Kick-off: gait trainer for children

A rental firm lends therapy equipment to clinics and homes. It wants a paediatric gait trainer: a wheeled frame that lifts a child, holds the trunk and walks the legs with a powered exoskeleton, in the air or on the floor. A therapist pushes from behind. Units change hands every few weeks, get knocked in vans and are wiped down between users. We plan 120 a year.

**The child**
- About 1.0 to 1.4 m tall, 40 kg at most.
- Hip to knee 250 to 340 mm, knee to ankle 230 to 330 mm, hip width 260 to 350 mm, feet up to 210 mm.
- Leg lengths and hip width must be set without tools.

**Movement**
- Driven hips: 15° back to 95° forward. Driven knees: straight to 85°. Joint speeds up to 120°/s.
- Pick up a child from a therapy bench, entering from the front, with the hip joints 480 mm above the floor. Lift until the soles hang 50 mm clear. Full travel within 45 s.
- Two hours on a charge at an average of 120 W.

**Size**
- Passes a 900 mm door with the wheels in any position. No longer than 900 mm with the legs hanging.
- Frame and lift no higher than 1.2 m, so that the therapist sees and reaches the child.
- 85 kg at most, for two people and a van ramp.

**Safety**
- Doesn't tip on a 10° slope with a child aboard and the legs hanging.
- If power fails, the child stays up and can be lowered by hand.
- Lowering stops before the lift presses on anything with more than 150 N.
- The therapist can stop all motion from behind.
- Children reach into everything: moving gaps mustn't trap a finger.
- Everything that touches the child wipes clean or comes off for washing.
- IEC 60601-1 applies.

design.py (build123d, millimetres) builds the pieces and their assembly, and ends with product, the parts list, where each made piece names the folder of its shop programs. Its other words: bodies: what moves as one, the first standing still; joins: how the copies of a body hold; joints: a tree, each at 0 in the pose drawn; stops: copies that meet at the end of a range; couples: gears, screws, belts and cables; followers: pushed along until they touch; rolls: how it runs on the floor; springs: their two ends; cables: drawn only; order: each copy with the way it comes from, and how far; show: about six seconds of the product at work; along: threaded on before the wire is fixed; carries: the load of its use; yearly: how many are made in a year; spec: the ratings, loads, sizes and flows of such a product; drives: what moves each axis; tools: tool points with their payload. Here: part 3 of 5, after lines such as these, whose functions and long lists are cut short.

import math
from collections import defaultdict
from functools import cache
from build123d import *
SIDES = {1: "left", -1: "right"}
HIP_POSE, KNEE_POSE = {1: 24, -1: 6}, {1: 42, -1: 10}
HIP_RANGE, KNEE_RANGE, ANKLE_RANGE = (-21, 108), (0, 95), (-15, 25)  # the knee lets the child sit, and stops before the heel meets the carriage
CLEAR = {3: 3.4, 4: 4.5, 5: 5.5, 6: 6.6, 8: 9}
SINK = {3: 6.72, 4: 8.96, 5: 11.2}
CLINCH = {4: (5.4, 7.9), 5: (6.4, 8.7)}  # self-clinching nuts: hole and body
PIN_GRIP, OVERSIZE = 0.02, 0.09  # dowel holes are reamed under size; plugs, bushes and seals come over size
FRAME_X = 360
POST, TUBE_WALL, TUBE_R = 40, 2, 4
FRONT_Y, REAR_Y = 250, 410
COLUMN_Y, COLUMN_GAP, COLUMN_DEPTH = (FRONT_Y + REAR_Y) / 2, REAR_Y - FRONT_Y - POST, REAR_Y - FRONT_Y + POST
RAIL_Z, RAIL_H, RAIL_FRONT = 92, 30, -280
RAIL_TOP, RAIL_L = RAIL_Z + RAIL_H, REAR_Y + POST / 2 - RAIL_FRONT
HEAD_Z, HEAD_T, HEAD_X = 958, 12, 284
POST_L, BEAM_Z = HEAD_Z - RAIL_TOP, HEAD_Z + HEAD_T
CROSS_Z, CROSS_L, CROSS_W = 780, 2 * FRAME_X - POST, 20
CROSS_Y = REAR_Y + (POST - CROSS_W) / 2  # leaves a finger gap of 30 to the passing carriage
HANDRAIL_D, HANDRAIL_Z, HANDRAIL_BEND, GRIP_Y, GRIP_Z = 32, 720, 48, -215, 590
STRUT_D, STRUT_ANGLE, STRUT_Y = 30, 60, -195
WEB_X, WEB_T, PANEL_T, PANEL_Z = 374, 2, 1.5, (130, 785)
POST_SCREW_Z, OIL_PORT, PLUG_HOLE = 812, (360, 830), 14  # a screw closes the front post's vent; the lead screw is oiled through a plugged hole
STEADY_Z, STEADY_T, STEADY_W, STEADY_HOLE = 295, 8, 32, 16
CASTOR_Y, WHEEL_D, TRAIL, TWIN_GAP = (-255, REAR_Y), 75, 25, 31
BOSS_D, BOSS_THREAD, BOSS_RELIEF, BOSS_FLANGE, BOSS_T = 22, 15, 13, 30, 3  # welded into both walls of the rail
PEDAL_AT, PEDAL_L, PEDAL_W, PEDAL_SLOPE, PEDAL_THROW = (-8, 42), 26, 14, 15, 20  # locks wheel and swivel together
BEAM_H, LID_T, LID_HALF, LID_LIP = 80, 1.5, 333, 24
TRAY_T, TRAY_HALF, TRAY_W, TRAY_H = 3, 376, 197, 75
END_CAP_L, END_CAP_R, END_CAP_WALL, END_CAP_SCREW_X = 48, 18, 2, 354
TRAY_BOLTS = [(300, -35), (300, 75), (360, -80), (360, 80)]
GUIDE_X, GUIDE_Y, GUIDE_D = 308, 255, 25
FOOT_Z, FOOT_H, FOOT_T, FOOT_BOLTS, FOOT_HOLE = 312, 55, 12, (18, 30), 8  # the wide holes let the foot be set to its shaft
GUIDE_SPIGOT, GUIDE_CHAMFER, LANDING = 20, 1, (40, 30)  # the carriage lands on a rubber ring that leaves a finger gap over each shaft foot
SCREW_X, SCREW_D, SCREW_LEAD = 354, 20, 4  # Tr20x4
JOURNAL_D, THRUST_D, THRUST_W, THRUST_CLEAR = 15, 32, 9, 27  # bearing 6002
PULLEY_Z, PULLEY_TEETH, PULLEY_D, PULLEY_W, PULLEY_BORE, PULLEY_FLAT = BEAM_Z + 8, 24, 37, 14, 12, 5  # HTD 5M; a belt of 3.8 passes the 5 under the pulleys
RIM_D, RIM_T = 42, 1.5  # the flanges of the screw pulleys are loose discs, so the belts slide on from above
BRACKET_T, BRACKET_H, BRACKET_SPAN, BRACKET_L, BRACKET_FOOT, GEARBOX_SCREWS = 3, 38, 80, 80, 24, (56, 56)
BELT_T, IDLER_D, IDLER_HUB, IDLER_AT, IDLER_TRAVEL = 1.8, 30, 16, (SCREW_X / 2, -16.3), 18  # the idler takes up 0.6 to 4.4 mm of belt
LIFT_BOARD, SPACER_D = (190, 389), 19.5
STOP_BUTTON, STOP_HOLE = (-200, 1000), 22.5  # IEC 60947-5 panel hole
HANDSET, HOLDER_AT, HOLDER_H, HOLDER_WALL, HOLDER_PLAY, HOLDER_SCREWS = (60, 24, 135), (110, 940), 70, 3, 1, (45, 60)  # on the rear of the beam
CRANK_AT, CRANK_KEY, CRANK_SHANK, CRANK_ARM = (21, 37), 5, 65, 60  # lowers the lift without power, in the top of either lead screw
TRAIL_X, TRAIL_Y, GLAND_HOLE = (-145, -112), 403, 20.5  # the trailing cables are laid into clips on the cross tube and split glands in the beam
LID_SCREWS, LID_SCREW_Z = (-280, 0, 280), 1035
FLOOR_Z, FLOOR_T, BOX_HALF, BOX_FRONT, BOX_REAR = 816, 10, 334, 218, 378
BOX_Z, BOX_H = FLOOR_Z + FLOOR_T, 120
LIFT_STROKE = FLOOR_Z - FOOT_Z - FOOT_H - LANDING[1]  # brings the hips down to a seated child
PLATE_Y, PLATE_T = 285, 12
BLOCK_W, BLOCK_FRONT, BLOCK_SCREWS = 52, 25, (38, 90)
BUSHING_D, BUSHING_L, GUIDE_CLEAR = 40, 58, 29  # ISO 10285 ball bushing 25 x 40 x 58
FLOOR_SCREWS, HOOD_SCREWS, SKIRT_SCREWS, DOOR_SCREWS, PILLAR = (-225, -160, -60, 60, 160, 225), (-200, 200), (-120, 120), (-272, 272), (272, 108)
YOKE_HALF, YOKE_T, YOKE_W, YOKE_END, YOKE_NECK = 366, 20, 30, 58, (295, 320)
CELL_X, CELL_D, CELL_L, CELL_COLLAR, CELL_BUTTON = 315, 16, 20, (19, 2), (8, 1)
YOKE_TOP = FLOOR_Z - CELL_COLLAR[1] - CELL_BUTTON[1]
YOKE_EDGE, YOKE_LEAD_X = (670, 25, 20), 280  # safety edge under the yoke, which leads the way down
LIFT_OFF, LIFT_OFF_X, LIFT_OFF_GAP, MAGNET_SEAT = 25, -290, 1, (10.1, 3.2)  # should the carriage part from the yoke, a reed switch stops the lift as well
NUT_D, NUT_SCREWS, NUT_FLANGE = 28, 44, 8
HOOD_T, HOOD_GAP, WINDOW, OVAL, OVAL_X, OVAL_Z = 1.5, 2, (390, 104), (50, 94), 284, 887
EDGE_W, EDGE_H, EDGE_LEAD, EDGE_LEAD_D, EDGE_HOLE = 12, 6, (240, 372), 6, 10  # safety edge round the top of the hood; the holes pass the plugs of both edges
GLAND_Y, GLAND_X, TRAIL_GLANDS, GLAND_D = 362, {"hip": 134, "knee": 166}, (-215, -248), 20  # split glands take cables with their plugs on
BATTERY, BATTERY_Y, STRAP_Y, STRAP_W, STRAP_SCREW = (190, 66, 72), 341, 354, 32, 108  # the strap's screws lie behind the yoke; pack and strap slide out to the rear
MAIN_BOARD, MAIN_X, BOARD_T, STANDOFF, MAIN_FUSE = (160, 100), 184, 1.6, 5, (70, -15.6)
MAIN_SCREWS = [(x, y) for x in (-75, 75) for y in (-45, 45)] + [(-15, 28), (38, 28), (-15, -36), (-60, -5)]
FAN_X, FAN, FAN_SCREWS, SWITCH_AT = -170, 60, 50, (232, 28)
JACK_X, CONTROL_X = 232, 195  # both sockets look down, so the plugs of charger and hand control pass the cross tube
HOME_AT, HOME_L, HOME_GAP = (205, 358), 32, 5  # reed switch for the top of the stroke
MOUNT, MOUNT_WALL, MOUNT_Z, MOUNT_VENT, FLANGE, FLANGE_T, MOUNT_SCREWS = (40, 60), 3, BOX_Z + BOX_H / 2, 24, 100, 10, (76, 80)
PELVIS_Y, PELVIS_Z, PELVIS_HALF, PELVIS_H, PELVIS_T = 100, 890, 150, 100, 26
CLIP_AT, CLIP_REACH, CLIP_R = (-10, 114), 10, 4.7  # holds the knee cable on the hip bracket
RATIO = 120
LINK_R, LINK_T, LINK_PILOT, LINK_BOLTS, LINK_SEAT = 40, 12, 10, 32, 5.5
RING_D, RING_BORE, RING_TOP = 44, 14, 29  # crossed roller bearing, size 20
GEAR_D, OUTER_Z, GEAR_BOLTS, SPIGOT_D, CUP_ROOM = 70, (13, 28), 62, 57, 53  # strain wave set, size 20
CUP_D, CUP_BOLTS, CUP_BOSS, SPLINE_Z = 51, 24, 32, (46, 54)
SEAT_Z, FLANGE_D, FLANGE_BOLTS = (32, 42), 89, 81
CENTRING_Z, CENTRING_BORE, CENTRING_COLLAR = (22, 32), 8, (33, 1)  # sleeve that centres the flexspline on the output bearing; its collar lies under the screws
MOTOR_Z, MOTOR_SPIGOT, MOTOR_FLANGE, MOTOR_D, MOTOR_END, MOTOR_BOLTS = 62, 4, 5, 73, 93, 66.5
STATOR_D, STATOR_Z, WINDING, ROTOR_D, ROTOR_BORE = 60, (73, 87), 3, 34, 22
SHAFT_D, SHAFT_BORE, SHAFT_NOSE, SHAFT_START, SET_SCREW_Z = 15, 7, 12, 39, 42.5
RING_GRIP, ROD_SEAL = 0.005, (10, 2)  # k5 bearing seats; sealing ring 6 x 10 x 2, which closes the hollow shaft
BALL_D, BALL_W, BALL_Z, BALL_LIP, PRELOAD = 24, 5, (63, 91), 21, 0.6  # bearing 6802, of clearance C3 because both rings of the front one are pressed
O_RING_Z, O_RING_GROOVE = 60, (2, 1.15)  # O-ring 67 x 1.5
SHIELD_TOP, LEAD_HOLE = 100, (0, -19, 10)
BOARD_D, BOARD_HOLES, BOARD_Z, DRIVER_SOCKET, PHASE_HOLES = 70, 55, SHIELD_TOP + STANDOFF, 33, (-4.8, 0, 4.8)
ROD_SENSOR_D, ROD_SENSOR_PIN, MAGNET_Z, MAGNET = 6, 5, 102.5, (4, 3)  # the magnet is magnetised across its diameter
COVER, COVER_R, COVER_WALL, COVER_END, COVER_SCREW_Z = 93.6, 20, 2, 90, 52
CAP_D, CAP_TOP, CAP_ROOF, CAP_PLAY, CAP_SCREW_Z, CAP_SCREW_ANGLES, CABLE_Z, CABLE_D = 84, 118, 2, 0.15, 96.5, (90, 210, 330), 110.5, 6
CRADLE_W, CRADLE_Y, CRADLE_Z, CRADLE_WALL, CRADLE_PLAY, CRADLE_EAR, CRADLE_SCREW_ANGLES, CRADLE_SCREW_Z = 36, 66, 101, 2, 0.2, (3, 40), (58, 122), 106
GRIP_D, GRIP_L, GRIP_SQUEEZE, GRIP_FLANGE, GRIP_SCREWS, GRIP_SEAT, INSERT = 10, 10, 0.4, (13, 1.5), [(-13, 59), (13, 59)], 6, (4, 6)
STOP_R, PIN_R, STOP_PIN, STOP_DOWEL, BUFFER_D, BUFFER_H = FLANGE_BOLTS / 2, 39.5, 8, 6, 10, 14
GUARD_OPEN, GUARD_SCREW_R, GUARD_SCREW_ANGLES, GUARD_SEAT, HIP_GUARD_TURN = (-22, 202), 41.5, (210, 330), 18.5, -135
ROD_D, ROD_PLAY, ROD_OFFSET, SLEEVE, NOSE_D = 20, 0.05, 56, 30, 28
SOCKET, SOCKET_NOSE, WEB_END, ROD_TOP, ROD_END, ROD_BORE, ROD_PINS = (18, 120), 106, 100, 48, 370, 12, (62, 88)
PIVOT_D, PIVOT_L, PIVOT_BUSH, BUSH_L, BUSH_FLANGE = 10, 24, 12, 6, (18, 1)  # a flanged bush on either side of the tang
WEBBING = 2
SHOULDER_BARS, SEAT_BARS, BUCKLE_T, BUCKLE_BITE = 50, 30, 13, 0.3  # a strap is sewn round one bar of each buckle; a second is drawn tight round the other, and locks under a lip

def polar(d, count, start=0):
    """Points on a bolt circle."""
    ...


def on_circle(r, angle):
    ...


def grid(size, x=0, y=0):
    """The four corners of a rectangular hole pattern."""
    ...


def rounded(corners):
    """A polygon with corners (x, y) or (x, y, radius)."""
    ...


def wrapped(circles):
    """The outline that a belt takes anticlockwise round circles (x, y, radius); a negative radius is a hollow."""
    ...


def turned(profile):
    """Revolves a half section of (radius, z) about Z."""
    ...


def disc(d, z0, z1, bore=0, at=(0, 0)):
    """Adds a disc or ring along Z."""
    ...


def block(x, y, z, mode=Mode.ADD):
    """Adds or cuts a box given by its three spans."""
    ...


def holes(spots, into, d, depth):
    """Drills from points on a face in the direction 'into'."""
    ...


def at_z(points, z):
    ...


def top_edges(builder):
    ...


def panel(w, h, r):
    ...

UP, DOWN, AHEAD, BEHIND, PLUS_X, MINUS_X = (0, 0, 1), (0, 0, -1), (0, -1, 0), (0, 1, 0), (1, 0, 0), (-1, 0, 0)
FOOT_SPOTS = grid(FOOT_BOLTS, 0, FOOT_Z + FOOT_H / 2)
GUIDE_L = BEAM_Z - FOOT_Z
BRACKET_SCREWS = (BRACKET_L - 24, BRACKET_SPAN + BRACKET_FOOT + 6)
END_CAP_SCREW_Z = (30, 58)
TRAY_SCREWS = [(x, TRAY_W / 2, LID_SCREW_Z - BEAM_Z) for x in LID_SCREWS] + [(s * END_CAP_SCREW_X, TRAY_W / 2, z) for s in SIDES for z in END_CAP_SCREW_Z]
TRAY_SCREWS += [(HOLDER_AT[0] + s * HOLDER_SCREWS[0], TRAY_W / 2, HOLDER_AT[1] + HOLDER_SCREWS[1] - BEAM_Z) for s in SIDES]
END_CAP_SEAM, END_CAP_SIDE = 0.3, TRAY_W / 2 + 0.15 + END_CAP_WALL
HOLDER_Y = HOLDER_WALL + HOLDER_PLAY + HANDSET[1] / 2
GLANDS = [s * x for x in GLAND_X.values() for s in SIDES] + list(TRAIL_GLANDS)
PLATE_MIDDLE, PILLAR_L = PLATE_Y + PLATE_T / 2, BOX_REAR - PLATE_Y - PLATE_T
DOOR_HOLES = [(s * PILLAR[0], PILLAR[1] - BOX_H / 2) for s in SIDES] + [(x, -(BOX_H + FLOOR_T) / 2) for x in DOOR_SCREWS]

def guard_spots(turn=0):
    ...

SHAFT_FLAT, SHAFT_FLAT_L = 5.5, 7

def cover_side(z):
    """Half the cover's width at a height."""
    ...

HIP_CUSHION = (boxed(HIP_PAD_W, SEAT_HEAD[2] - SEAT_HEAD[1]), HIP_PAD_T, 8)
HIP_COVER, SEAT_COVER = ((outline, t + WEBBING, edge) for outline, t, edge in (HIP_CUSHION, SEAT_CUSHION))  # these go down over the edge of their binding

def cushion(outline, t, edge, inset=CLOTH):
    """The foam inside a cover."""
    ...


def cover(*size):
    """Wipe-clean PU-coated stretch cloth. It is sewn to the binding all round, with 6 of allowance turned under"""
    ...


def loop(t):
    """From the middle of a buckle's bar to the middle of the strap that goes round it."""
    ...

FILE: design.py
@cache
def make_hip_cushion():
    return cushion(*HIP_CUSHION)


@cache
def make_hip_cover():
    return cover(*HIP_COVER)


# ================================================================ bought parts
@cache
def make_screw(standard, d, length):
    """Socket screws; the origin is the face that bears, the shank points down."""
    socket = {3: 2.5, 4: 3, 5: 4, 6: 5, 8: 6}[d] * (1 if standard == "ISO4762" else 0.8)
    with BuildPart() as screw:
        if standard == "ISO4762":
            r, top = {3: 2.75, 4: 3.5, 5: 4.25, 6: 5, 8: 6.5}[d], d
            head = [(d / 2, 0), (r, 0), (r, 0.9 * d), (0.9 * r, d)]
        elif standard == "ISO7380":
            r, top = 0.95 * d, 0.55 * d
            head = [(d / 2, 0), (r, 0), (r, 0.15 * top), (0.9 * r, 0.4 * top), (0.55 * r, top)]
        else:
            r, top = SINK[d] / 2, 0
            head = [(d / 2, d / 2 - r), (r, 0)]
        turned([(0, -length), (0.4 * d, -length), (d / 2, 0.1 * d - length), *head, (0, top)])
        with BuildSketch(Plane.XY.offset(top)):
            RegularPolygon(socket / 2, 6, major_radius=False)
        extrude(amount=-0.45 * d, mode=Mode.SUBTRACT)
    return screw.part


@cache
def make_nut(d, flats, height, collar=0):
    with BuildPart() as nut:
        with BuildSketch():
            RegularPolygon(flats / 2, 6, major_radius=False)
        extrude(amount=height)
        if collar:
            disc(flats - 1, height, height + collar)
        holes([(0, 0, 0)], UP, d, height + collar)
    return nut.part


@cache
def make_clinch_nut(d):
    with BuildPart() as nut:
        disc(CLINCH[d][0], -0.9, 0, d)
        disc(CLINCH[d][1], 0, 2, d)
    return nut.part


@cache
def make_ring(outside, bore, z0, z1):
    """Washers, bearing rings, bushes, seals, pins and magnets."""
    with BuildPart() as ring:
        disc(outside, z0, z1, bore)
    return ring.part


@cache
def make_bearing_ring(bore, outside, width, inner):
    """The inner ring carries the row of balls, which runs in the outer ring's groove."""
    parting, row = (bore + 0.32 * (outside - bore)) / 2, 0.48 if inner else 0.5
    back, face, low, high = (bore if inner else outside) / 2, parting + (-0.05 if inner else 0.05), width / 2 - row, width / 2 + row
    with BuildPart() as ring:
        turned([(back, 0), (face, 0), (face, low), (parting + row, low), (parting + row, high), (face, high), (face, width), (back, width)])
    return ring.part


@cache
def make_o_ring():
    with BuildPart() as ring:
        Torus(67 / 2 + 0.75, 0.75)
    return ring.part


@cache
def make_standoff(d, flats, length):
    with BuildPart() as pillar:
        with BuildSketch():
            RegularPolygon(flats / 2, 6, major_radius=False)
        extrude(amount=length)
        disc(d, -2 * d, 0)
        holes([(0, 0, length)], DOWN, d, min(length - 0.2, 10))
    return pillar.part


@cache
def make_gland():
    with BuildPart() as gland:
        with BuildSketch():
            RegularPolygon(12, 6, major_radius=False)
        extrude(amount=5)
        turned([(0, -FLOOR_T), (GLAND_D / 2, -FLOOR_T), (GLAND_D / 2, 7), (13, 7), (13, 20), (9, 26), (0, 26)])
        holes([(0, 0, -FLOOR_T)], UP, 6.6, 40)
    return gland.part


@cache
def make_cable_grip():
    bore, r, (d, t) = CABLE_D / 2, GRIP_D / 2 + GRIP_SQUEEZE, GRIP_FLANGE
    with BuildPart() as bush:
        turned([(bore, -t), (d / 2, -t), (d / 2, 0), (r, 0), (r, GRIP_L), (d / 2, GRIP_L), (d / 2, GRIP_L + t), (bore + 1, GRIP_L + 6), (bore, GRIP_L + 6)])
    return bush.part


@cache
def make_flanged_bush():
    """The origin is under the flange."""
    d, t = BUSH_FLANGE
    with BuildPart() as bush:
        disc(PIVOT_BUSH + 2 * PIN_GRIP, t - BUSH_L, 0, PIVOT_D + 0.05)
        disc(d, 0, t, PIVOT_D + 0.05)
    return bush.part


@cache
def make_blanking_plug():
    r = (PLUG_HOLE + OVERSIZE) / 2
    with BuildPart() as plug:
        turned([(0, 1.8), (r, 1.5), (r + 1.5, 0.6), (r + 1.5, 0), (r, 0), (r, -3.5), (r - 0.6, -4.5), (r - 1.5, -4.5), (r - 1.5, 0), (0, 0)])
    return plug.part


@cache
def make_safety_edge():
    w, depth = 2 * BOX_HALF + HOOD_GAP, BOX_REAR - BOX_FRONT
    with BuildPart() as edge:
        extrude(Pos(0, (BOX_FRONT + BOX_REAR) / 2 + 1) * (panel(w, depth, EDGE_W + 2) - panel(w - 2 * EDGE_W, depth - 2 * EDGE_W, 2)), EDGE_H)
        fillet(edge.edges().group_by(Axis.Z)[-1], 1.5)
        disc(EDGE_LEAD_D, -5, 0, at=EDGE_LEAD)
    return edge.part


@cache
def make_yoke_edge():
    """A hollow rubber profile that switches at 30 N and then gives 10 mm; the origin is on its adhesive face."""
    length, w, h = YOKE_EDGE
    with BuildPart() as edge:
        extrude(Plane.YZ * rounded([(-w / 2, 0), (-w / 2, -h, 10), (w / 2, -h, 10), (w / 2, 0)]), length / 2, both=True)
        disc(EDGE_LEAD_D, 0, 5, at=(YOKE_LEAD_X, 0))
    return edge.part


@cache
def make_load_cell():
    """The origin is on the collar's seat; the button looks along Z."""
    (flats, collar), (d, button) = CELL_COLLAR, CELL_BUTTON
    with BuildPart() as cell:
        with BuildSketch():
            RegularPolygon(flats / 2, 6, major_radius=False)
        extrude(amount=collar)
        disc(CELL_D, -CELL_L, 0)
        disc(d, collar, collar + button)
    return cell.part


@cache
def make_hand_control():
    """Display and keys for lift, start, speed and range, on its rear face."""
    w, t, h = HANDSET
    with BuildPart() as handset:
        extrude(panel(w, t, 6), h)
        fillet(top_edges(handset), 4)
        with BuildSketch(Plane.XZ.offset(-t / 2)):
            with Locations((0, h - 24)):
                RectangleRounded(44, 28, 2)
            with Locations((0, h - 68)):
                with GridLocations(22, 18, 2, 3):
                    Circle(6.5)
        extrude(amount=0.8, mode=Mode.SUBTRACT)
    return handset.part


@cache
def make_crank():
    """The origin is under the arm, on the key's axis."""
    with BuildPart() as crank:
        with BuildSketch():
            RegularPolygon(CRANK_KEY / 2, 6, major_radius=False)
        extrude(amount=-CRANK_SHANK)
        extrude(wrapped([(0, 0, 6), (CRANK_ARM, 0, 6)]), 5)
        disc(14, 5, 50, at=(CRANK_ARM, 0))
        fillet(top_edges(crank), 4)
    return crank.part


@cache
def make_inner_ring():
    with BuildPart() as ring:
        disc(RING_D - 0.02, LINK_PILOT, RING_TOP, RING_BORE)
        revolve(Plane.XZ * rounded([(RING_D / 2 - 3, 20.5), (RING_D / 2, 17.5), (RING_D / 2, 23.5)]), Axis.Z, mode=Mode.SUBTRACT)
        holes(at_z(polar(LINK_BOLTS, 6), LINK_PILOT), UP, 5, 9)
        holes(at_z(polar(CUP_BOLTS, 6, 30), RING_TOP), DOWN, 5, 10)
    return ring.part


@cache
def make_outer_ring():
    with BuildPart() as ring:
        disc(GEAR_D - 0.1, *OUTER_Z, RING_D + 0.1)
        revolve(Plane.XZ * rounded([(RING_D / 2 + 3, 20.5), (RING_D / 2, 17.5), (RING_D / 2, 23.5)]), Axis.Z, mode=Mode.SUBTRACT)
        holes([(0, 0, OUTER_Z[1])], DOWN, SPIGOT_D, 2)
        holes(at_z(polar(GEAR_BOLTS, 8), OUTER_Z[0]), UP, CLEAR[3], OUTER_Z[1] - OUTER_Z[0])
        holes(at_z(polar(GEAR_BOLTS, 8), OUTER_Z[0]), UP, 6, 3.5)
    return ring.part


@cache
def make_flexspline():
    r = CUP_D / 2
    with BuildPart() as cup:
        turned([(RING_BORE / 2, RING_TOP), (CUP_BOSS / 2 + 1, RING_TOP), (CUP_BOSS / 2 + 1, RING_TOP + 2), (r, RING_TOP + 2), (r, SPLINE_Z[1]), (r - 0.8, SPLINE_Z[1]), (r - 0.8, RING_TOP + 3), (RING_BORE / 2, RING_TOP + 3)])
        holes(at_z(polar(CUP_BOLTS, 6, 30), RING_TOP), UP, CLEAR[5], 3)
    return cup.part


@cache
def make_circular_spline():
    with BuildPart() as ring:
        disc(GEAR_D - 0.02, *SPLINE_Z, CUP_D + 0.2)
        holes(at_z(polar(GEAR_BOLTS, 8, 22.5), SPLINE_Z[0]), UP, CLEAR[3], SPLINE_Z[1] - SPLINE_Z[0])
    return ring.part


@cache
def make_wave_generator():
    with BuildPart() as cam:
        disc(CUP_D - 1.8, *SPLINE_Z, SHAFT_NOSE)
        disc(22, SHAFT_START, SPLINE_Z[0], SHAFT_NOSE)
        holes([(11, 0, SET_SCREW_Z)], MINUS_X, 4, 6)
    return cam.part


@cache
def make_stator():
    with BuildPart() as stator:
        disc(STATOR_D - 0.04, *STATOR_Z, ROTOR_D + 1)
        with BuildSketch(Plane.XY.offset(STATOR_Z[0] - WINDING)):
            with PolarLocations(22.8, 12):
                RectangleRounded(9, 8, 2.5)
        extrude(amount=STATOR_Z[1] - STATOR_Z[0] + 2 * WINDING)
    return stator.part


LEAD_SCREW_TOP = PULLEY_Z + 2 * PULLEY_W - 1 - (BEAM_Z - THRUST_W)


@cache
def make_lead_screw():
    """Tr20x4 with machined ends; the origin is the shoulder under the bearing."""
    bottom, top = STEADY_Z - 4 - (BEAM_Z - THRUST_W), LEAD_SCREW_TOP
    with BuildPart() as screw:
        disc(11.9, bottom, bottom + 18)
        disc(SCREW_D, bottom + 18, 0)
        disc(JOURNAL_D + RING_GRIP, 0, THRUST_W - 0.5)
        disc(PULLEY_BORE - 0.02, THRUST_W - 0.5, top)
        block((PULLEY_FLAT, PULLEY_BORE), (-PULLEY_BORE, PULLEY_BORE), (THRUST_W + 3, top), Mode.SUBTRACT)
        disc(10, top, top + 15)
        with BuildSketch(Plane.XY.offset(top + 15)):
            RegularPolygon(CRANK_KEY / 2 + 0.05, 6, major_radius=False)
        extrude(amount=-7, mode=Mode.SUBTRACT)
    return screw.part


@cache
def make_lead_nut():
    with BuildPart() as nut:
        with BuildSketch():
            SlotOverall(58, 30, rotation=90)
        extrude(amount=NUT_FLANGE)
        disc(NUT_D, -24, 0)
        holes([(0, 0, -24)], UP, SCREW_D + 0.1, 24 + NUT_FLANGE)
        holes([(0, s * NUT_SCREWS / 2, 0) for s in SIDES], UP, CLEAR[5], NUT_FLANGE)
    return nut.part

@cache
def make_pulley(twin):
    """One bare row of teeth, or two flanged rows and a set screw, on a bore with a flat."""
    height = 2 * PULLEY_W if twin else PULLEY_W - 2 * RIM_T
    with BuildPart() as pulley:
        with BuildSketch():
            Circle(PULLEY_D / 2)
            with PolarLocations(PULLEY_D / 2 - 0.5, PULLEY_TEETH):
                Circle(1.55, mode=Mode.SUBTRACT)
        extrude(amount=height)
        if twin:
            for z in (0, PULLEY_W - RIM_T, PULLEY_W, height - RIM_T):
                disc(RIM_D, z, z + RIM_T)
            holes([(0, 0, PULLEY_W / 2)], PLUS_X, 4, PULLEY_D)
        with BuildSketch():
            Circle(PULLEY_BORE / 2)
            with Locations((PULLEY_FLAT + 0.01 + 5, 0)):
                Rectangle(10, 20, mode=Mode.SUBTRACT)
        extrude(amount=height, mode=Mode.SUBTRACT)
    return pulley.part


@cache
def make_belt():
    run = lambda t: wrapped([(0, 0, PULLEY_D / 2 + t), (*IDLER_AT, t - BELT_T - IDLER_D / 2), (SCREW_X, 0, PULLEY_D / 2 + t)])
    with BuildPart() as belt:
        extrude(run(BELT_T) - run(0), 4.5, both=True)
    return belt.part


@cache
def make_idler_hub():
    with BuildPart() as hub:
        turned([(3, 0), (IDLER_HUB / 2, 0), (IDLER_HUB / 2, 5.9), (5, 5.9), (5, 32.1), (IDLER_HUB / 2, 32.1), (IDLER_HUB / 2, 34), (0, 34), (0, 12), (3, 12)])
    return hub.part


@cache
def make_lift_motor():
    with BuildPart() as motor:
        extrude(panel(70, 70, 6), 37)
        add(Solid.make_cylinder(18, 125, Plane((34, 14, 19), z_dir=PLUS_X)))
        holes([(0, 0, 0)], UP, PULLEY_BORE + 0.1, 25)
        holes(at_z(grid(GEARBOX_SCREWS), 0), UP, 5, 10)
    return motor.part


LIFT_MOTOR_Z = BEAM_Z + TRAY_T + BRACKET_H


@cache
def make_lift_motor_shaft():
    drop = LIFT_MOTOR_Z - PULLEY_Z
    with BuildPart() as shaft:
        disc(PULLEY_BORE, -drop, 25)
        block((PULLEY_FLAT, PULLEY_BORE), (-PULLEY_BORE, PULLEY_BORE), (-drop, 2 * PULLEY_W - drop), Mode.SUBTRACT)
    return shaft.part


@cache
def make_steady_bush():
    with BuildPart() as bush:
        disc(STEADY_HOLE + OVERSIZE, 0, STEADY_T, 12)
        disc(22, STEADY_T, STEADY_T + 2, 12)
    return bush.part


@cache
def make_castor_stem():
    top = RAIL_Z - BOSS_T
    with BuildPart() as stem:
        disc(12, top, top + 15)
        with BuildSketch(Plane.XY.offset(top)):
            RegularPolygon(10, 6, major_radius=False)
        extrude(amount=-5)
        disc(14, top - 35, top - 5)
    return stem.part


def pedal_tip(pressed):
    y, z = on_circle(PEDAL_L, 180 + PEDAL_SLOPE + pressed)
    return PEDAL_AT[0] + y, PEDAL_AT[1] + z


@cache
def make_castor_pedal():
    with BuildPart() as pedal:
        extrude(Plane.YZ * wrapped([(*PEDAL_AT, 5), (*pedal_tip(0), 2.5)]), PEDAL_W / 2, both=True)
        add(Solid.make_cylinder(2, 22, Plane((-11, *PEDAL_AT), z_dir=PLUS_X)))
    return pedal.part


@cache
def make_castor_body():
    top, axle = RAIL_Z - BOSS_T - 5, WHEEL_D / 2
    with BuildPart() as body:
        extrude(Plane.YZ * wrapped([(TRAIL, axle, 30), (6, top - 8, 6), (-8, top - 8, 6), (-8, 42, 8)]), 11, both=True)
        turned([(0, 48), (11, 48), (17, 74), (17, top), (0, top)])
        holes([(-20, TRAIL, axle)], PLUS_X, 8.1, 40)
        extrude(Plane.YZ * wrapped([(*PEDAL_AT, 5.1), (*pedal_tip(0), 2.5), (*pedal_tip(PEDAL_THROW), 2.5)]), PEDAL_W / 2 + 0.1, both=True, mode=Mode.SUBTRACT)
        holes([(-11, *PEDAL_AT)], PLUS_X, 4.1, 22)
        holes([(0, 0, top)], DOWN, 14.1, 30)
    return body.part


@cache
def make_castor_wheel():
    with BuildPart() as wheel:
        rim = WHEEL_D / 2 - 7
        half = [(r, TWIN_GAP / 2 + z) for r, z in ((4, 0), (rim, 0), (rim, 11), (rim - 4, 11), (rim - 6, 9.5), (10, 12), (0, 12))]
        turned(half + [(r, -z) for r, z in half[::-1]])
    return wheel.part


@cache
def make_castor_tyre():
    with BuildPart() as tyre:
        turned([(WHEEL_D / 2 - 7, 0), (WHEEL_D / 2, 0, 3), (WHEEL_D / 2, 11, 3), (WHEEL_D / 2 - 7, 11)])
    return tyre.part


@cache
def make_rail_plug():
    with BuildPart() as plug:
        extrude(panel(POST, RAIL_H, TUBE_R), 3)
        extrude(panel(POST - 2 * TUBE_WALL + OVERSIZE, RAIL_H - 2 * TUBE_WALL + OVERSIZE, TUBE_R - TUBE_WALL + OVERSIZE / 2), -7)
    return plug.part


@cache
def make_rod_plug():
    shank = (ROD_BORE + OVERSIZE) / 2
    with BuildPart() as plug:
        turned([(0, -10), (shank - 0.5, -10), (shank, -9), (shank, 0), (9.5, 0), (9.5, 2.5, 2), (0, 2.5)])
    return plug.part


@cache
def make_cable_clip():
    with BuildPart() as clip:
        block((-5, CLIP_REACH), (-5, 5), (0, 2))
        add(Solid.make_cylinder(CLIP_R - 0.1, 10, Plane((CLIP_REACH, -5, CLIP_R), z_dir=BEHIND)))
        holes([(CLIP_REACH, -5, CLIP_R)], BEHIND, 6.2, 10)
        holes([(0, 0, 0)], UP, CLEAR[4], 2)
    return clip.part


@cache
def make_clamp_lever(d, reach, stud=25):
    neck, hub, h = d - 1, d + 0.5, 2.5 * d + 5
    with BuildPart() as lever:
        turned([(0, -stud), (d / 2, -stud), (d / 2, 0), (neck, 0), (neck, 4), (hub, 4), (hub, h, 3), (0, h)])
        extrude(Plane.XZ * rounded([(0, h - 10), (reach, h + 1, 2), (reach, h + 6, 2), (0, h - 1)]), d / 2 + 1, both=True)
    return lever.part


@cache
def make_star_knob(stud):
    with BuildPart() as knob:
        with BuildSketch(Plane.XY.offset(8)):
            Circle(13)
            with PolarLocations(15.5, 6):
                Circle(4.5, mode=Mode.SUBTRACT)
        extrude(amount=9)
        turned([(0, -stud), (3, -stud), (3, 0), (6, 0), (7, 8), (10, 17), (6, 19), (0, 19)])
    return knob.part


@cache
def make_buckle(width, bars, cheek, sewn):
    """A side-release buckle, closed. The straps run along Y; the one above, of thickness 'sewn', is the fixed one."""
    slot, t, lip = width / 2 + 0.5, BUCKLE_T / 2, -bars / 2 - 4
    low, high = loop(WEBBING) + WEBBING / 2 - bars / 2, bars / 2 - loop(sewn) - sewn / 2
    with BuildPart() as buckle:
        extrude(panel(2 * (slot + cheek), bars + 18, cheek), t, both=True)
        for end, y, webbing in ((low, -bars / 2, WEBBING), (high, bars / 2, sewn)):
            block((-slot, slot), (end, 3 * y), (-t, t), Mode.SUBTRACT)
            extrude(Plane.YZ * Pos(y + math.copysign(2, y), 0) * panel(2 * webbing + 5, 2 * webbing + 1, webbing), slot, both=True)
        block((-slot, slot), (lip - 3, lip), (loop(WEBBING) + WEBBING / 2 - BUCKLE_BITE, t))
        for s in SIDES:  # the prongs show in the sides, and a seam where the halves part
            for k in SIDES:
                extrude(Pos(s * (slot + cheek), (low + high) / 2 + 1, k * t) * panel(width / 2, 0.6 * (high - low), 4), -2 * k, mode=Mode.SUBTRACT)
            block((-width, width), (low + 2, low + 2.8), (s * (t - 1), s * t), Mode.SUBTRACT)
    return buckle.part


@cache
def make_battery():
    with BuildPart() as pack:
        extrude(Plane.XZ * Pos(0, BATTERY[2] / 2) * panel(BATTERY[0], BATTERY[2], 4), BATTERY[1] / 2, both=True)
        for s in SIDES:  # ribs on either side of the strap
            y = STRAP_Y - BATTERY_Y + s * (STRAP_W / 2 + 1.6)
            block((-BATTERY[0] / 2 + 6, BATTERY[0] / 2 - 6), (y - 1.5, y + 1.5), (BATTERY[2], BATTERY[2] + 2))
    return pack.part


@cache
def make_fan():
    with BuildPart() as fan:
        extrude(panel(FAN, FAN, 4), 15)
        holes([(0, 0, 0)], UP, FAN - 3, 15)
        disc(25, 0, 14)
        with BuildSketch():
            with PolarLocations(0, 2, 20, 180):
                Rectangle(FAN - 2, 3)
        extrude(amount=2)
        with Locations((0, 0, 8)):
            with PolarLocations(19, 7):
                Box(16, 12, 1, rotation=(35, 0, 0))
        holes(at_z(grid((FAN_SCREWS, FAN_SCREWS)), 0), UP, 4, 15)
    return fan.part


@cache
def make_rocker_switch():
    with BuildPart() as switch:
        block((-9.5, 9.5), (-6.35, 6.35), (-11, 0))
        block((-3.9, 3.9), (-2.4, 2.4), (-17.1, -11))
        block((-10.5, 10.5), (-7.5, 7.5), (0, 2))
        extrude(Plane.XZ * rounded([(-8.3, 2), (8.3, 2), (8.3, 5.1), (-8.3, 3.1)]), 5, both=True)
    return switch.part


@cache
def make_jack():
    with BuildPart() as jack:
        turned([(0, -13), (3.25, -13), (3.25, -8), (4, -8), (4, 0), (5, 0), (5, 2), (2.8, 2), (2.8, -7), (0, -7)])
    return jack.part


@cache
def make_control_socket():
    with BuildPart() as socket:
        turned([(0, -14), (4, -14), (4, -9), (6, -9), (6, 0), (7.5, 0), (7.5, 2), (6, 2), (6, 7), (4.7, 7), (4.7, -2), (0, -2)])
    return socket.part


@cache
def make_stop_button():
    with BuildPart() as button:
        turned([(0, -42), (10, -42), (10, -14), (11, -14), (11, 0), (15, 0), (15, 8), (9, 8), (9, 14), (20, 14), (20, 24, 5), (0, 27)])
    return button.part


# ================================================================ where each copy stands, what it moves with, and how it goes in
PLACES, BODIES, SCREWS = defaultdict(list), defaultdict(list), {}
JOINS, JOINTS, STOPS, COUPLES, DRIVES, SPRINGS, FOLLOWERS, CABLES, WHEELS, TOOLS = ([] for _ in range(10))
WORLD = Location()
KINDS = {"Cap": "ISO4762", "Button": "ISO7380", "Countersunk": "ISO10642"}


def copy(piece, body, at):
    PLACES[piece].append(at)
    name = f"{piece}-{len(PLACES[piece])}"
    BODIES[body].append(name)
    return name


def point(frame, *local):
    return [round(v, 3) for v in (frame * Pos(*local)).position]


def way(frame, direction):
    return [round(v, 6) for v in (frame * Pos(direction)).position - frame.position]


def facing(at, z_dir, x_dir=None):
    return Location(Plane(at, x_dir=x_dir, z_dir=z_dir))


def put(names, direction=None, travel=40, frame=WORLD, **more):
    step = {"put": [names] if isinstance(names, str) else list(names), **more}
    return step | {"from": way(frame, direction), "travel": travel} if direction else step


def group(name, steps, direction, travel, frame=WORLD):
    return [{"group": name, "steps": steps}, put("@" + name, direction, travel, frame)]


def screws(kind, d, length, body, spots, heads, frame=WORLD, patch=False):
    """A step that drives screws whose heads look toward 'heads'. A locking patch serves on ABS, which thread lock cracks, and where a screw is slackened in use."""
    piece = f"{kind} screw M{d}x{length}" + (", nylon locking patch" if patch else ", thread lock")
    SCREWS[piece] = (KINDS[kind], d, length)
    return put([copy(piece, body, frame * facing(p, heads)) for p in spots], heads, length + 2, frame)


def join(how, first, *others):
    JOINS.extend([first, other, how] for other in others)


def joint(name, kind, on, moves, at, axis, **more):
    JOINTS.append({"name": name, "type": kind, "on": on, "moves": moves, "at": at, "axis": axis, **more})
    return JOINTS[-1]


def cable(d, *through):
    CABLES.append({"d": d, "finish": "black rubber", "through": [[body, list(at), list(heading)] for body, at, heading in through]})


def ball_bearing(size, fixed, turning, at):
    return copy(f"Bearing {size} inner ring", turning, at), copy(f"Bearing {size} outer ring", fixed, at)


def half_turn(s):
    return Rot(0, 0, 90 - 90 * s)


def weld_frame():
    """Two side frames and the cross tube; returns the steps and the copies that later pieces hold on to."""
    steps, kept = [], {}
    for s, side in SIDES.items():
        x = s * FRAME_X
        rail = copy("Base rail", "frame", Pos(x, RAIL_FRONT, RAIL_Z + RAIL_H / 2))
        bosses = [copy("Castor boss", "frame", Pos(x, y, RAIL_Z)) for y in CASTOR_Y]
        front, rear = copy("Front post", "frame", Pos(x, FRONT_Y, RAIL_TOP)), copy("Rear post", "frame", Pos(x, REAR_Y, RAIL_TOP))
        sleeves = [copy("Bolt sleeve", "frame", facing((x + u, FRONT_Y - POST / 2, z), BEHIND)) for u, z in FOOT_SPOTS]
        strut = copy("Strut", "frame", Pos(x, STRUT_Y, RAIL_TOP) * Rot(STRUT_ANGLE - 90, 0, 0))
        handrail = copy("Handrail", "frame", Pos(x, FRONT_Y - POST / 2, HANDRAIL_Z))
        steady = copy("Screw steady", "frame", Pos(s * SCREW_X, COLUMN_Y, STEADY_Z) * half_turn(s))
        web = copy("Column web", "frame", Pos(s * WEB_X + min(s, 0) * WEB_T, COLUMN_Y, (RAIL_TOP + HEAD_Z) / 2) * Rot(0, 90, 0))
        head = copy(f"{side.title()} column head", "frame", Pos(s * SCREW_X, COLUMN_Y, HEAD_Z))
        join("weld", rail, *bosses, front, rear, strut)  # MIG fillet welds; the web is stitched
        join("weld", handrail, front, strut)
        join("weld", front, *sleeves)
        for post in (front, rear):
            join("weld", post, steady, head, web)
        own = [put(rail), put(bosses, DOWN, 35), put([front, rear], UP), put(sleeves, AHEAD, 45), put(strut, UP), put(handrail, UP), put(steady, (s, 0, 0)), put(head, UP), put(web, (s, 0, 0))]
        kept[s] = dict(rail=rail, rear=rear, handrail=handrail, steady=steady, web=web, head=head)
        if s > 0:
            cross = copy("Cross tube", "frame", Pos(0, CROSS_Y, CROSS_Z))
            steps += own + [put(cross, MINUS_X)]
        else:
            steps += group("right side frame", own, MINUS_X, 40)
    join("weld", cross, kept[1]["rear"], kept[-1]["rear"])
    return steps, kept


def castor(name, x, y):
    at = Pos(x, y, 0)
    stem, body = copy("Castor stem", "frame", at), copy("Castor body", name, at)
    wheel = copy("Castor wheel", name + " wheel", at * facing((0, TRAIL, WHEEL_D / 2), PLUS_X))
    tyres = [copy("Castor tyre", name + " wheel", at * facing((s * TWIN_GAP / 2, TRAIL, WHEEL_D / 2), (s, 0, 0))) for s in SIDES]
    joint(name, "hinge", "frame", name, [x, y, RAIL_Z - 20], UP)
    joint(name + " wheel", "hinge", name, name + " wheel", [x, y + TRAIL, WHEEL_D / 2], PLUS_X)
    pedal = copy("Castor pedal", name + " brake", at)
    joint(name + " brake", "hinge", name, name + " brake", point(at, 0, *PEDAL_AT), PLUS_X, range=[0, PEDAL_THROW], holds_by=[pedal, body])
    STOPS.extend({"joint": name + " brake", "at": v, "between": [pedal, body]} for v in (0, PEDAL_THROW))
    WHEELS.append([name + " wheel", *tyres])
    return put([stem, body, pedal, wheel, *tyres], DOWN, 20)


def trim_frame(kept):
    steps = []
    for s, side in SIDES.items():
        x, parts = s * FRAME_X, kept[s]
        toe = copy("Toe cap", "frame", Pos(x, RAIL_FRONT, RAIL_Z + RAIL_H / 2))
        plug = copy("Rail plug", "frame", facing((x, RAIL_FRONT + RAIL_L, RAIL_Z + RAIL_H / 2), BEHIND, PLUS_X))
        grip = copy("Grip cap", "frame", Pos(x, GRIP_Y, GRIP_Z))
        sheet = copy("Column panel", "frame", Pos(s * (WEB_X + WEB_T), COLUMN_Y, sum(PANEL_Z) / 2) * Rot(0, 90 * s, 0))
        bush = copy("Steady bush", "frame", Pos(s * SCREW_X, COLUMN_Y, STEADY_Z))
        port = copy("Blanking plug", "frame", facing((s * (WEB_X + WEB_T), *OIL_PORT), (s, 0, 0)))
        for how, a, b in (("glue", "rail", toe), ("press", "rail", plug), ("glue", "handrail", grip), ("glue", "web", sheet), ("press", "web", port), ("press", "steady", bush)):
            join(how, parts[a], b)
        steps += [put(toe, AHEAD, 65), put(plug, BEHIND, 12), put(grip, DOWN, 25), put([sheet, port], (s, 0, 0), 10), put(bush, UP, 15),
                  put(copy("Post screw", "frame", facing((x, FRONT_Y - POST / 2, POST_SCREW_Z), AHEAD)), AHEAD, 10)]
        steps += [castor(f"{side} {end} castor", x, y) for end, y in zip(("front", "rear"), CASTOR_Y)]
    clips = [(x + CLIP_REACH, CROSS_Y + CROSS_W / 2, CROSS_Z) for x in TRAIL_X]
    return steps + [put([copy("Cable clip", "frame", facing(p, BEHIND, MINUS_X)) for p in clips], BEHIND, 15), screws("Button", 4, 8, "frame", [(x, y + 2, z) for x, y, z in clips], BEHIND)]


def standing(x, y, z):
    """A flat piece upright, its face (+Z) to the front."""
    return facing((x, y, z), AHEAD, PLUS_X)


MAIN_AT = facing((MAIN_X, PLATE_Y + PLATE_T + STANDOFF, BOX_Z + BOX_H / 2), BEHIND, MINUS_X)
DOOR_AT = standing(0, BOX_REAR, BOX_Z + BOX_H / 2)
LIFT_BOARD_AT = Pos(*LIFT_BOARD, BEAM_Z + TRAY_T + STANDOFF) * Rot(0, 0, 90)


def build_carriage():
    c, back = "carriage", PLATE_Y + PLATE_T
    plate = copy("Cross plate", c, Pos(0, PLATE_Y, BOX_Z))
    steps = [put(plate)]
    for s, side in SIDES.items():
        at = Pos(s * GUIDE_X, GUIDE_Y, BOX_Z)
        housing, bushings = copy("Bushing block", c, at), [copy("Ball bushing", c, at * Pos(0, 0, 0.25 + k * BUSHING_L)) for k in (1, 0)]
        steps += group(f"{side} guide block", [put(housing), put(bushings[0], DOWN, BOX_H), put(bushings[1], DOWN, BUSHING_L + 5)], AHEAD, 20)
        steps.append(screws("Cap", 6, 20, c, [(x, back, z) for x, z in grid(BLOCK_SCREWS, s * GUIDE_X, BOX_Z + BOX_H / 2)], BEHIND))
    floor, hood = copy("Floor plate", c, Pos(0, PLATE_Y, FLOOR_Z)), copy("Hood", c, Pos(0, PLATE_Y, BOX_Z + BOX_H))
    grilles = [copy("Vent grille", c, standing(s * OVAL_X, BOX_FRONT - HOOD_T, OVAL_Z)) for s in SIDES]
    edge = copy("Safety edge", c, Pos(0, 0, BOX_Z + BOX_H + HOOD_T))
    join("glue", hood, *grilles, edge)
    steps += [put(floor, DOWN), screws("Cap", 6, 20, c, [(x, PLATE_MIDDLE, FLOOR_Z) for x in FLOOR_SCREWS], DOWN),
              put([copy("Cable gland", c, facing((x, GLAND_Y, FLOOR_Z), DOWN)) for x in GLANDS], DOWN, 12),
              put([copy("Load cell", c, facing((s * CELL_X, COLUMN_Y, FLOOR_Z), DOWN)) for s in SIDES], DOWN, CELL_L + 3),
              put(copy("Lift-off switch", c, facing((LIFT_OFF_X, COLUMN_Y, YOKE_TOP + LIFT_OFF_GAP), DOWN)), DOWN, HOME_L + 3), put(copy("Switch nut", c, Pos(LIFT_OFF_X, COLUMN_Y, BOX_Z)), UP, HOME_L),
              put([copy("Board standoff", c, MAIN_AT * Pos(x, y, -STANDOFF)) for x, y in MAIN_SCREWS], BEHIND, 10),
              put(copy("Main board", c, MAIN_AT), BEHIND, 90), screws("Button", 3, 6, c, at_z(MAIN_SCREWS, BOARD_T), UP, MAIN_AT),
              put([copy("Panel pillar", c, facing((s * PILLAR[0], back, BOX_Z + PILLAR[1]), BEHIND)) for s in SIDES], BEHIND, 12)]
    tube = copy("Mount tube", c, standing(0, PLATE_Y - FLANGE_T, MOUNT_Z))
    flanges = [copy("Mount flange", c, standing(0, PLATE_Y, MOUNT_Z)), copy("Pelvis flange", c, standing(0, PELVIS_Y + PELVIS_T + FLANGE_T, PELVIS_Z))]
    join("weld", tube, *flanges)
    top, hold = BOX_Z + BOX_H, copy("Battery strap", c, Pos(0, STRAP_Y, BOX_Z))
    nuts = [copy("Clinch nut M4", c, Pos(s * STRAP_SCREW, STRAP_Y, BOX_Z + HOOD_T)) for s in SIDES]
    join("press", hold, *nuts)
    steps += [put(hood, AHEAD, 180), screws("Button", 4, 8, c, [(x, PLATE_MIDDLE, top + HOOD_T) for x in HOOD_SCREWS], UP),
              screws("Button", 4, 8, c, [(x, BOX_FRONT - HOOD_T, FLOOR_Z + FLOOR_T / 2) for x in SKIRT_SCREWS], AHEAD), put(grilles, AHEAD, 10), put(edge, UP, 10),
              put(copy("Home switch", c, Pos(*HOME_AT, BEAM_Z - 3 - HOME_GAP)), UP, HOME_L), put(copy("Switch nut", c, Pos(*HOME_AT, top + HOOD_T)), UP, 10),
              put(copy("Switch nut", c, facing((*HOME_AT, top), DOWN)), DOWN, HOME_L),
              put([copy(piece, c, facing((x, GLAND_Y, FLOOR_Z), DOWN)) for piece, x in (("Charge socket", JACK_X), ("Hand control socket", CONTROL_X))], DOWN, 16),
              *group("mount", [put(tube), put(flanges[0], BEHIND), put(flanges[1], AHEAD)], AHEAD, 80),
              screws("Cap", 8, 20, c, [(x, back, z) for x, z in grid(MOUNT_SCREWS, 0, MOUNT_Z)], BEHIND),
              *group("battery", [put(hold), put(nuts, UP, 5), put(copy("Battery", c, Pos(0, BATTERY_Y, BOX_Z)), DOWN, 80)], BEHIND, 80),
              screws("Countersunk", 4, 16, c, [(s * STRAP_SCREW, STRAP_Y, FLOOR_Z) for s in SIDES], DOWN, patch=True)]
    door, fan = copy("Rear panel", c, DOOR_AT), copy("Fan", c, DOOR_AT * Pos(FAN_X, 0, 0))
    switch = copy("Main switch", c, DOOR_AT * facing((*SWITCH_AT, -HOOD_T), DOWN, PLUS_X))
    join("snap", door, switch)
    fitted = [put(door), put(fan, AHEAD), screws("Button", 4, 10, c, at_z(grid((FAN_SCREWS, FAN_SCREWS), FAN_X), -HOOD_T), DOWN, DOOR_AT), put(switch, BEHIND, 22)]
    return steps + group("rear panel", fitted, BEHIND, 30) + [screws("Button", 4, 8, c, at_z(DOOR_HOLES, -HOOD_T), DOWN, DOOR_AT, patch=True)]


def board_on_standoffs(body, at, travel=20):
    spots = polar(BOARD_HOLES, 3, 30)
    return [put([copy("Board standoff", body, at * Pos(x, y, -STANDOFF)) for x, y in spots], UP, 10, at),
            put(copy("Driver board", body, at), UP, travel, at), screws("Button", 3, 6, body, at_z(spots, BOARD_T), UP, at)]


def build_tray():
    f, at = "frame", Pos(0, COLUMN_Y, BEAM_Z)
    tray, magnet = copy("Beam tray", f, at), copy("Home magnet", f, facing((*HOME_AT, BEAM_Z), DOWN))
    below = [copy("Clinch nut M5", f, at * facing((x, y, 0), DOWN)) for x, y in grid(BRACKET_SCREWS)]
    inside = [copy("Clinch nut M4", f, at * facing((x, y - TRAY_T, z), AHEAD)) for x, y, z in TRAY_SCREWS]
    join("press", tray, *below, *inside)
    join("glue", tray, magnet)
    steps = [put(tray), put(below + [magnet], DOWN, 10), put(inside, AHEAD, 10), put([copy("Cable gland", f, Pos(x, TRAIL_Y, BEAM_Z + TRAY_T)) for x in TRAIL_X], UP, 12),
             put([copy("Gland nut", f, facing((x, TRAIL_Y, BEAM_Z), DOWN)) for x in TRAIL_X], DOWN, 10)]
    for s, side in SIDES.items():
        spot = at * half_turn(s) * Pos(*IDLER_AT, 0)
        joint(f"{side} idler", "hinge", f, f"{side} idler", point(spot, 0, 0, 20), UP)
        steps += [put([copy("Idler hub", f, spot * Pos(0, 0, TRAY_T)), copy("Idler roller", f"{side} idler", spot * Pos(0, 0, TRAY_T))], UP, 20),
                  put(copy("Washer M6", f, spot * Pos(0, 0, -1.6)), DOWN, 5), screws("Cap", 6, 12, f, [(0, 0, -1.6)], DOWN, spot)]
    return steps


def fit_guide(s):
    f, at, front = "frame", Pos(s * GUIDE_X, GUIDE_Y, FOOT_Z), FRONT_Y - POST / 2 - FOOT_T
    foot, landing = copy("Shaft foot", f, at * Pos(0, 0, FOOT_H / 2) * Rot(0, 90 - 90 * s, 0)), copy("Landing buffer", f, at * Pos(0, 0, FOOT_H))
    bolts = [(s * FRAME_X + x, z) for x, z in FOOT_SPOTS]
    join("glue", foot, landing)
    STOPS.append({"joint": "lift", "at": -LIFT_STROKE, "between": ["Floor plate-1", landing]})
    return [put(foot, AHEAD, 70), put(landing, UP, 15), put([copy("Washer M6", f, standing(x, front, z)) for x, z in bolts], AHEAD, 5),
            screws("Cap", 6, 25, f, [(x, front - 1.6, z) for x, z in bolts], AHEAD), put(copy("Guide shaft", f, at), UP, GUIDE_L + 10),
            put(copy("Set screw M6x10, thread lock", f, at * facing((-s * (GUIDE_SPIGOT / 2 + 9.99), 0, FOOT_H / 2), (-s, 0, 0))), (-s, 0, 0), 15)]


def fit_lift():
    f, floor, under = "frame", BEAM_Z + TRAY_T, YOKE_TOP - YOKE_T
    steps, over_belts, pulleys = fit_guide(1) + fit_guide(-1), [], {}
    yoke, magnet = copy("Nut arm", "yoke", Pos(0, COLUMN_Y, under)), copy("Home magnet", "yoke", Pos(LIFT_OFF_X, COLUMN_Y, YOKE_TOP - MAGNET_SEAT[1]))
    join("glue", yoke, magnet)
    steps += [{"group": "yoke", "steps": [put(yoke), put(magnet, UP, 5)]},
              put("@yoke", turn={"at": [FRAME_X - POST / 2, COLUMN_Y, YOKE_TOP], "axis": AHEAD, "angle": 26}, path=[[0, 0, -100], [-36, 0, 0], [0, 200, 0]])]
    for s, side in SIDES.items():
        spin, at = f"{side} lead screw", Pos(s * SCREW_X, COLUMN_Y, 0)
        nut = copy("Lead nut", "yoke", at * facing((0, 0, under), DOWN, PLUS_X))  # the yoke sits on the flange
        bolts = screws("Cap", 5, 16, "yoke", [(0, k * NUT_SCREWS / 2, under - NUT_FLANGE) for k in SIDES], DOWN, at)["put"]
        steps += [put(pieces, path=[[0, 0, -80], [-s * 100, 0, 0]]) for pieces in (nut, bolts)]
        screw = copy("Lead screw", spin, at * Pos(0, 0, BEAM_Z - THRUST_W))
        inner, outer = ball_bearing(6002, f, spin, at * Pos(0, 0, BEAM_Z - THRUST_W))
        join("press", screw, inner)
        steps += [put(screw, UP, BEAM_Z - STEADY_Z + 10), put([inner, outer], UP, 65)]
        joint(spin, "hinge", f, spin, point(at, 0, 0, BEAM_Z - THRUST_W / 2), UP)
        COUPLES.append({"follows": spin, "drive": "lift", "ratio": -360 / SCREW_LEAD, "between": [screw, nut], "unit": True})
    edge = copy("Yoke edge", "yoke", Pos(0, COLUMN_Y, under))
    join("glue", yoke, edge)
    steps += [put(edge, DOWN, 15), *group("tray", build_tray(), UP, 60), screws("Cap", 6, 12, f, [(s * x, COLUMN_Y + y, floor) for x, y in TRAY_BOLTS for s in SIDES], UP),
              screws("Cap", 8, 20, f, [(s * GUIDE_X, GUIDE_Y, floor) for s in SIDES], UP)]
    for s, side in SIDES.items():
        spin, at = f"{side} lead screw", Pos(s * SCREW_X, COLUMN_Y, 0)
        row, idle = (PULLEY_Z, PULLEY_Z + PULLEY_W)[::s]  # the left belt runs in the lower row, the right one in the upper
        stack = [(BEAM_Z, "Pulley spacer"), (idle, "Pulley collar"), (row, "Pulley flange"), (row + RIM_T, "Screw pulley"), (row + PULLEY_W - RIM_T, "Pulley flange"), (PULLEY_Z + 2 * PULLEY_W, "Lock nut M10")]
        for z, piece in sorted(stack):
            (steps if z <= row + RIM_T else over_belts).append(put(copy(piece, spin, at * Pos(0, 0, z)), UP, 55))
        pulleys[s] = steps[-1]["put"][0]
    at = Pos(0, COLUMN_Y, LIFT_MOTOR_Z)
    motor, shaft, twin = copy("Lift motor", f, at), copy("Lift motor shaft", "lift motor", at), copy("Motor pulley", "lift motor", Pos(0, COLUMN_Y, PULLEY_Z))
    grub = copy("Set screw M4x5, thread lock", "lift motor", facing((PULLEY_FLAT + 5, COLUMN_Y, PULLEY_Z + PULLEY_W / 2), PLUS_X))
    steps += group("lift motor", [put([motor, shaft]), put(copy("Motor bracket", f, Pos(0, COLUMN_Y, floor)), DOWN), screws("Button", 5, 10, f, at_z(grid(GEARBOX_SCREWS), -BRACKET_T), DOWN, at), put(twin, DOWN), put(grub, PLUS_X, 20)], UP, 80)
    steps.append(screws("Button", 5, 10, f, at_z(grid(BRACKET_SCREWS, 0, COLUMN_Y), floor + BRACKET_T), UP))
    belts = {s: copy("Toothed belt", f, Pos(0, COLUMN_Y, PULLEY_Z + PULLEY_W - s * PULLEY_W / 2) * half_turn(s)) for s in SIDES}
    # Each belt is looped round the motor pulley while it is slack, and slid down over the bare teeth of its screw pulley. The upper flange and the nut follow; the idler is set last.
    steps += [put(belt, in_place="threaded") for belt in belts.values()] + over_belts + board_on_standoffs(f, LIFT_BOARD_AT, BEAM_H)
    joint("lift motor", "hinge", f, "lift motor", point(at, 0, 0, 10), UP)
    joint("lift", "slide", f, "yoke", [0, COLUMN_Y, FLOOR_Z], UP, range=[-LIFT_STROKE, 0])
    joint("lift-off", "slide", "yoke", "carriage", [0, GUIDE_Y, BOX_Z + BOX_H / 2], UP, range=[0, LIFT_OFF], lifts_off=True, after={"lift": -4 * LIFT_OFF})  # the drive lifts the carriage, but can't pull it down
    STOPS.append({"joint": "lift-off", "at": 0, "between": ["Load cell-1", yoke]})
    COUPLES.append({"follows": "lift motor", "drive": "left lead screw", "between": [pulleys[1], twin], "belt": belts[1]})
    COUPLES.append({"follows": "right lead screw", "drive": "lift motor", "between": [pulleys[-1], twin], "belt": belts[-1]})
    DRIVES.append({"joint": "lift", "by": [motor, shaft], "rated": 1500, "peak": 2500, "speed": 12, "brake": True})
    rear, caps = COLUMN_Y + TRAY_W / 2, [copy(f"{side.title()} end cap", f, Pos(s * LID_HALF, COLUMN_Y, BEAM_Z)) for s, side in SIDES.items()]
    plugs = [copy("Blanking plug", f, Pos(s * SCREW_X, COLUMN_Y, BEAM_Z + BEAM_H)) for s in SIDES]
    for cap, plug in zip(caps, plugs):
        join("press", cap, plug)
    steps += [put(copy("Emergency stop button", f, facing((STOP_BUTTON[0], rear, STOP_BUTTON[1]), BEHIND)), BEHIND, 48),
              put(copy("Stop button nut", f, facing((STOP_BUTTON[0], rear - TRAY_T, STOP_BUTTON[1]), AHEAD)), path=[[0, -42, 0], [0, 0, 70]]),
              put(copy("Beam lid", f, Pos(0, COLUMN_Y, BEAM_Z)), UP, 85), screws("Button", 4, 8, f, [(x, rear + LID_T, LID_SCREW_Z) for x in LID_SCREWS], BEHIND),
              put(caps, UP, 85), put(plugs, UP, 8),
              screws("Button", 4, 8, f, [(s * END_CAP_SCREW_X, COLUMN_Y + END_CAP_SIDE, BEAM_Z + z) for s in SIDES for z in END_CAP_SCREW_Z], BEHIND)]
    return steps


HOLDER_FRAME = Pos(HOLDER_AT[0], COLUMN_Y + TRAY_W / 2, HOLDER_AT[1])


def fit_hand_control():
    f, at = "frame", HOLDER_FRAME
    holder, handset, crank = copy("Handset holder", f, at), copy("Hand control", f, at * Pos(0, HOLDER_Y, HOLDER_WALL)), copy("Crank", f, at * Pos(*CRANK_AT, HOLDER_H))
    join("rests", handset, holder)
    join("rests", crank, holder)
    return [put(holder, BEHIND, 20), screws("Button", 4, 10, f, [(s * HOLDER_SCREWS[0], HOLDER_WALL, HOLDER_SCREWS[1]) for s in SIDES], BEHIND, at), put([handset, crank], UP, HOLDER_H + 5)]


def house_plug(name, body, at):
    """The cable is plugged in, and its bush laid in the cradle, before the lid goes on."""
    cradle, inserts = copy("Plug cradle", body, at), [copy("Insert M3", body, at * Pos(*p)) for p in at_z(GRIP_SCREWS, CABLE_Z)]
    join("press", cradle, *inserts)
    return [*group(name + " cradle", [put(cradle), put(inserts, UP, 10, at)], BEHIND, 20, at),
            *[screws("Button", 3, 8, body, [(*on_circle(CAP_D / 2 + CRADLE_EAR[0], a), CRADLE_SCREW_Z)], (*on_circle(1, a), 0), at, patch=True) for a in CRADLE_SCREW_ANGLES],
            put(copy("Cable grip", body, at * facing((0, CRADLE_Y - GRIP_L, CABLE_Z), BEHIND)), UP, 20, at), put(copy("Plug lid", body, at), UP, 15, at),
            screws("Cap", 3, 12, body, at_z(GRIP_SCREWS, CABLE_Z + GRIP_SEAT), UP, at, patch=True)]

def build_drive(name, fixed, moved, at, out, bracket, stops, link_steps, guard_turn=0):
    """One hip or knee. 'at' is the housing's frame, 'out' the link's; link_steps begin with the link."""
    spin, link = name + " rotor", link_steps[0]["put"][0]
    housing, stator, shield = (copy(piece, fixed, at) for piece in ("Motor housing", "Stator", "End shield"))
    shaft, rotor, wave = (copy(piece, spin, at) for piece in ("Rotor shaft", "Rotor", "Wave generator"))
    front, rear = (ball_bearing(6802, fixed, spin, at * Pos(0, 0, z)) for z in BALL_Z)
    seal, liner = copy("Shaft seal", fixed, at), copy("Lead bush", fixed, at * Pos(*LEAD_HOLE[:2], 0))
    join("press", shield, liner)
    join("press", housing, front[1], seal)
    inner_seal = copy("Rod seal", spin, at * Pos(0, 0, BALL_Z[1] + BALL_W - ROD_SEAL[1]))
    join("press", shaft, front[0], rear[0], inner_seal)
    join("glue", housing, stator)
    join("glue", shaft, rotor)
    motor = [put(housing), put(front, UP, 35, at), put(stator, UP, 30, at),
             *group(spin, [put(shaft), put(rotor, UP, 30, at), put(rear, UP, 10, at), put(inner_seal, UP, 5, at)], UP, 60, at),
             put(seal, DOWN, 25, at), put(copy("Wave spring", fixed, at), UP, 10, at), put(shield, UP, 15, at), put(liner, UP, 12, at),
             screws("Cap", 3, 12, fixed, at_z(polar(MOTOR_BOLTS, 4, 45), SHIELD_TOP), UP, at),
             put(wave, DOWN, 20, at), put(copy("Set screw M4x5, thread lock", spin, at * facing((SHAFT_FLAT + 5, 0, SET_SCREW_Z), PLUS_X)), PLUS_X, 10, at),
             put(copy("O-ring", fixed, at * Pos(0, 0, O_RING_Z)), DOWN, 10, at)]
    cup, sleeve, cap, guard = copy("Flexspline", moved, out), copy("Centring sleeve", moved, out), copy("Drive cap", fixed, at), at * Rot(0, 0, guard_turn)
    outer, inner = copy("Output bearing outer ring", fixed, at), copy("Output bearing inner ring", moved, out)
    dowels, buffers = ([copy(piece, fixed, at * Pos(*p, 0)) for p in stops] for piece in ("Stop dowel", "Stop buffer"))
    join("press", bracket, *dowels)
    for dowel, buffer in zip(dowels, buffers):
        join("press", dowel, buffer)
    # The gear chamber is packed with grease; both rings of the output bearing are bedded in liquid gasket.
    steps = [put(copy("Gear housing", fixed, at)), put([outer, inner], DOWN, 10, at),
             screws("Cap", 3, 20, fixed, at_z(polar(GEAR_BOLTS, 8), OUTER_Z[0] + 3.5), DOWN, at),
             put(cup, UP, 40, at), put(sleeve, UP, 45, at), screws("Cap", 5, 12, moved, at_z(polar(CUP_BOLTS, 6, 30), CENTRING_Z[1] + CENTRING_COLLAR[1]), UP, out),
             put(copy("Circular spline", fixed, at), UP, 20, at), screws("Cap", 3, 16, fixed, at_z(polar(GEAR_BOLTS, 8, 22.5), SPLINE_Z[1]), UP, at),
             *group(name + " bracket", [put(bracket), put(dowels, UP, 26, at), put(buffers, DOWN, BUFFER_H + 2, at)], DOWN, 40, at), *group(name + " motor", motor, UP, 30, at),
             screws("Cap", 4, 35, fixed, at_z(polar(FLANGE_BOLTS, 4, 45), MOTOR_Z + MOTOR_FLANGE), UP, at),
             *board_on_standoffs(fixed, at * Pos(0, 0, BOARD_Z)), put(copy("Drive cover", fixed, at), UP, 80, at),
             *[screws("Button", 3, 8, fixed, [(k * (cover_side(COVER_SCREW_Z) + 0.03), 0, COVER_SCREW_Z)], (k, 0, 0), at, patch=True) for k in SIDES], put(cap, UP, 30, at),
             *[screws("Countersunk", 3, 10, fixed, [(*on_circle(CAP_D / 2, a), CAP_SCREW_Z)], (*on_circle(1, a), 0), at) for a in CAP_SCREW_ANGLES], *house_plug(name, fixed, at),
             put(copy("Stop guard", fixed, guard), DOWN, 35, at), screws("Cap", 3, 20, fixed, at_z(guard_spots(), GUARD_SEAT), DOWN, guard)]
    down = 1 if way(out, PLUS_X)[2] < 0 else -1
    rod, magnet, pin, pad = copy("Encoder rod", moved, out), copy("Encoder magnet", moved, out * Pos(0, 0, MAGNET_Z - MAGNET[1])), copy("Stop pin", moved, out * Pos(down * PIN_R, 0, 0)), copy("Joint pad", moved, out)
    join("press", link, rod, pin)
    join("glue", rod, magnet)
    join("glue", link, pad)
    steps += [*group(name + " link", link_steps + [put([rod, pin], UP, 15, at), put(magnet, UP, 8, at)], DOWN, 110, at),
              screws("Cap", 5, 12, moved, at_z(polar(LINK_BOLTS, 6), LINK_SEAT), DOWN, out), put(pad, DOWN, 10, at)]
    axis, pose, span = (MINUS_X, HIP_POSE[down], HIP_RANGE) if "hip" in name else (PLUS_X, KNEE_POSE[down], KNEE_RANGE)
    joint(name, "hinge", fixed, moved, point(at, 0, 0, sum(OUTER_Z) / 2), axis, range=[v - pose for v in span])
    joint(spin, "hinge", fixed, spin, point(at, 0, 0, sum(STATOR_Z) / 2), axis)
    STOPS.extend({"joint": name, "at": v - pose, "between": [pin, buffer]} for v, buffer in zip(span, buffers))
    COUPLES.append({"follows": spin, "drive": name, "ratio": -RATIO, "between": [wave, cup], "unit": True})
    DRIVES.append({"joint": name, "by": [stator, rotor], "rated": 36, "peak": 70, "speed": 150, "brake": False})  # 0.45 N m x 120 x 0.67
    return steps


def lock_slide(body, sleeve, frame, x, screw, key, turn):
    """Cross pin and clamp lever of a length slide; both levers stand on the robot's right of their clamps."""
    pin = copy("Cross pin", body, frame * facing((x - 12, *key), PLUS_X))
    join("press", sleeve, pin)
    return pin, [put(pin, (-1 if x > 0 else 1, 0, 0), 32), put(copy("Clamp lever", body, frame * facing((x - SLEEVE / 2, *screw), MINUS_X, turn)), MINUS_X, 30)]
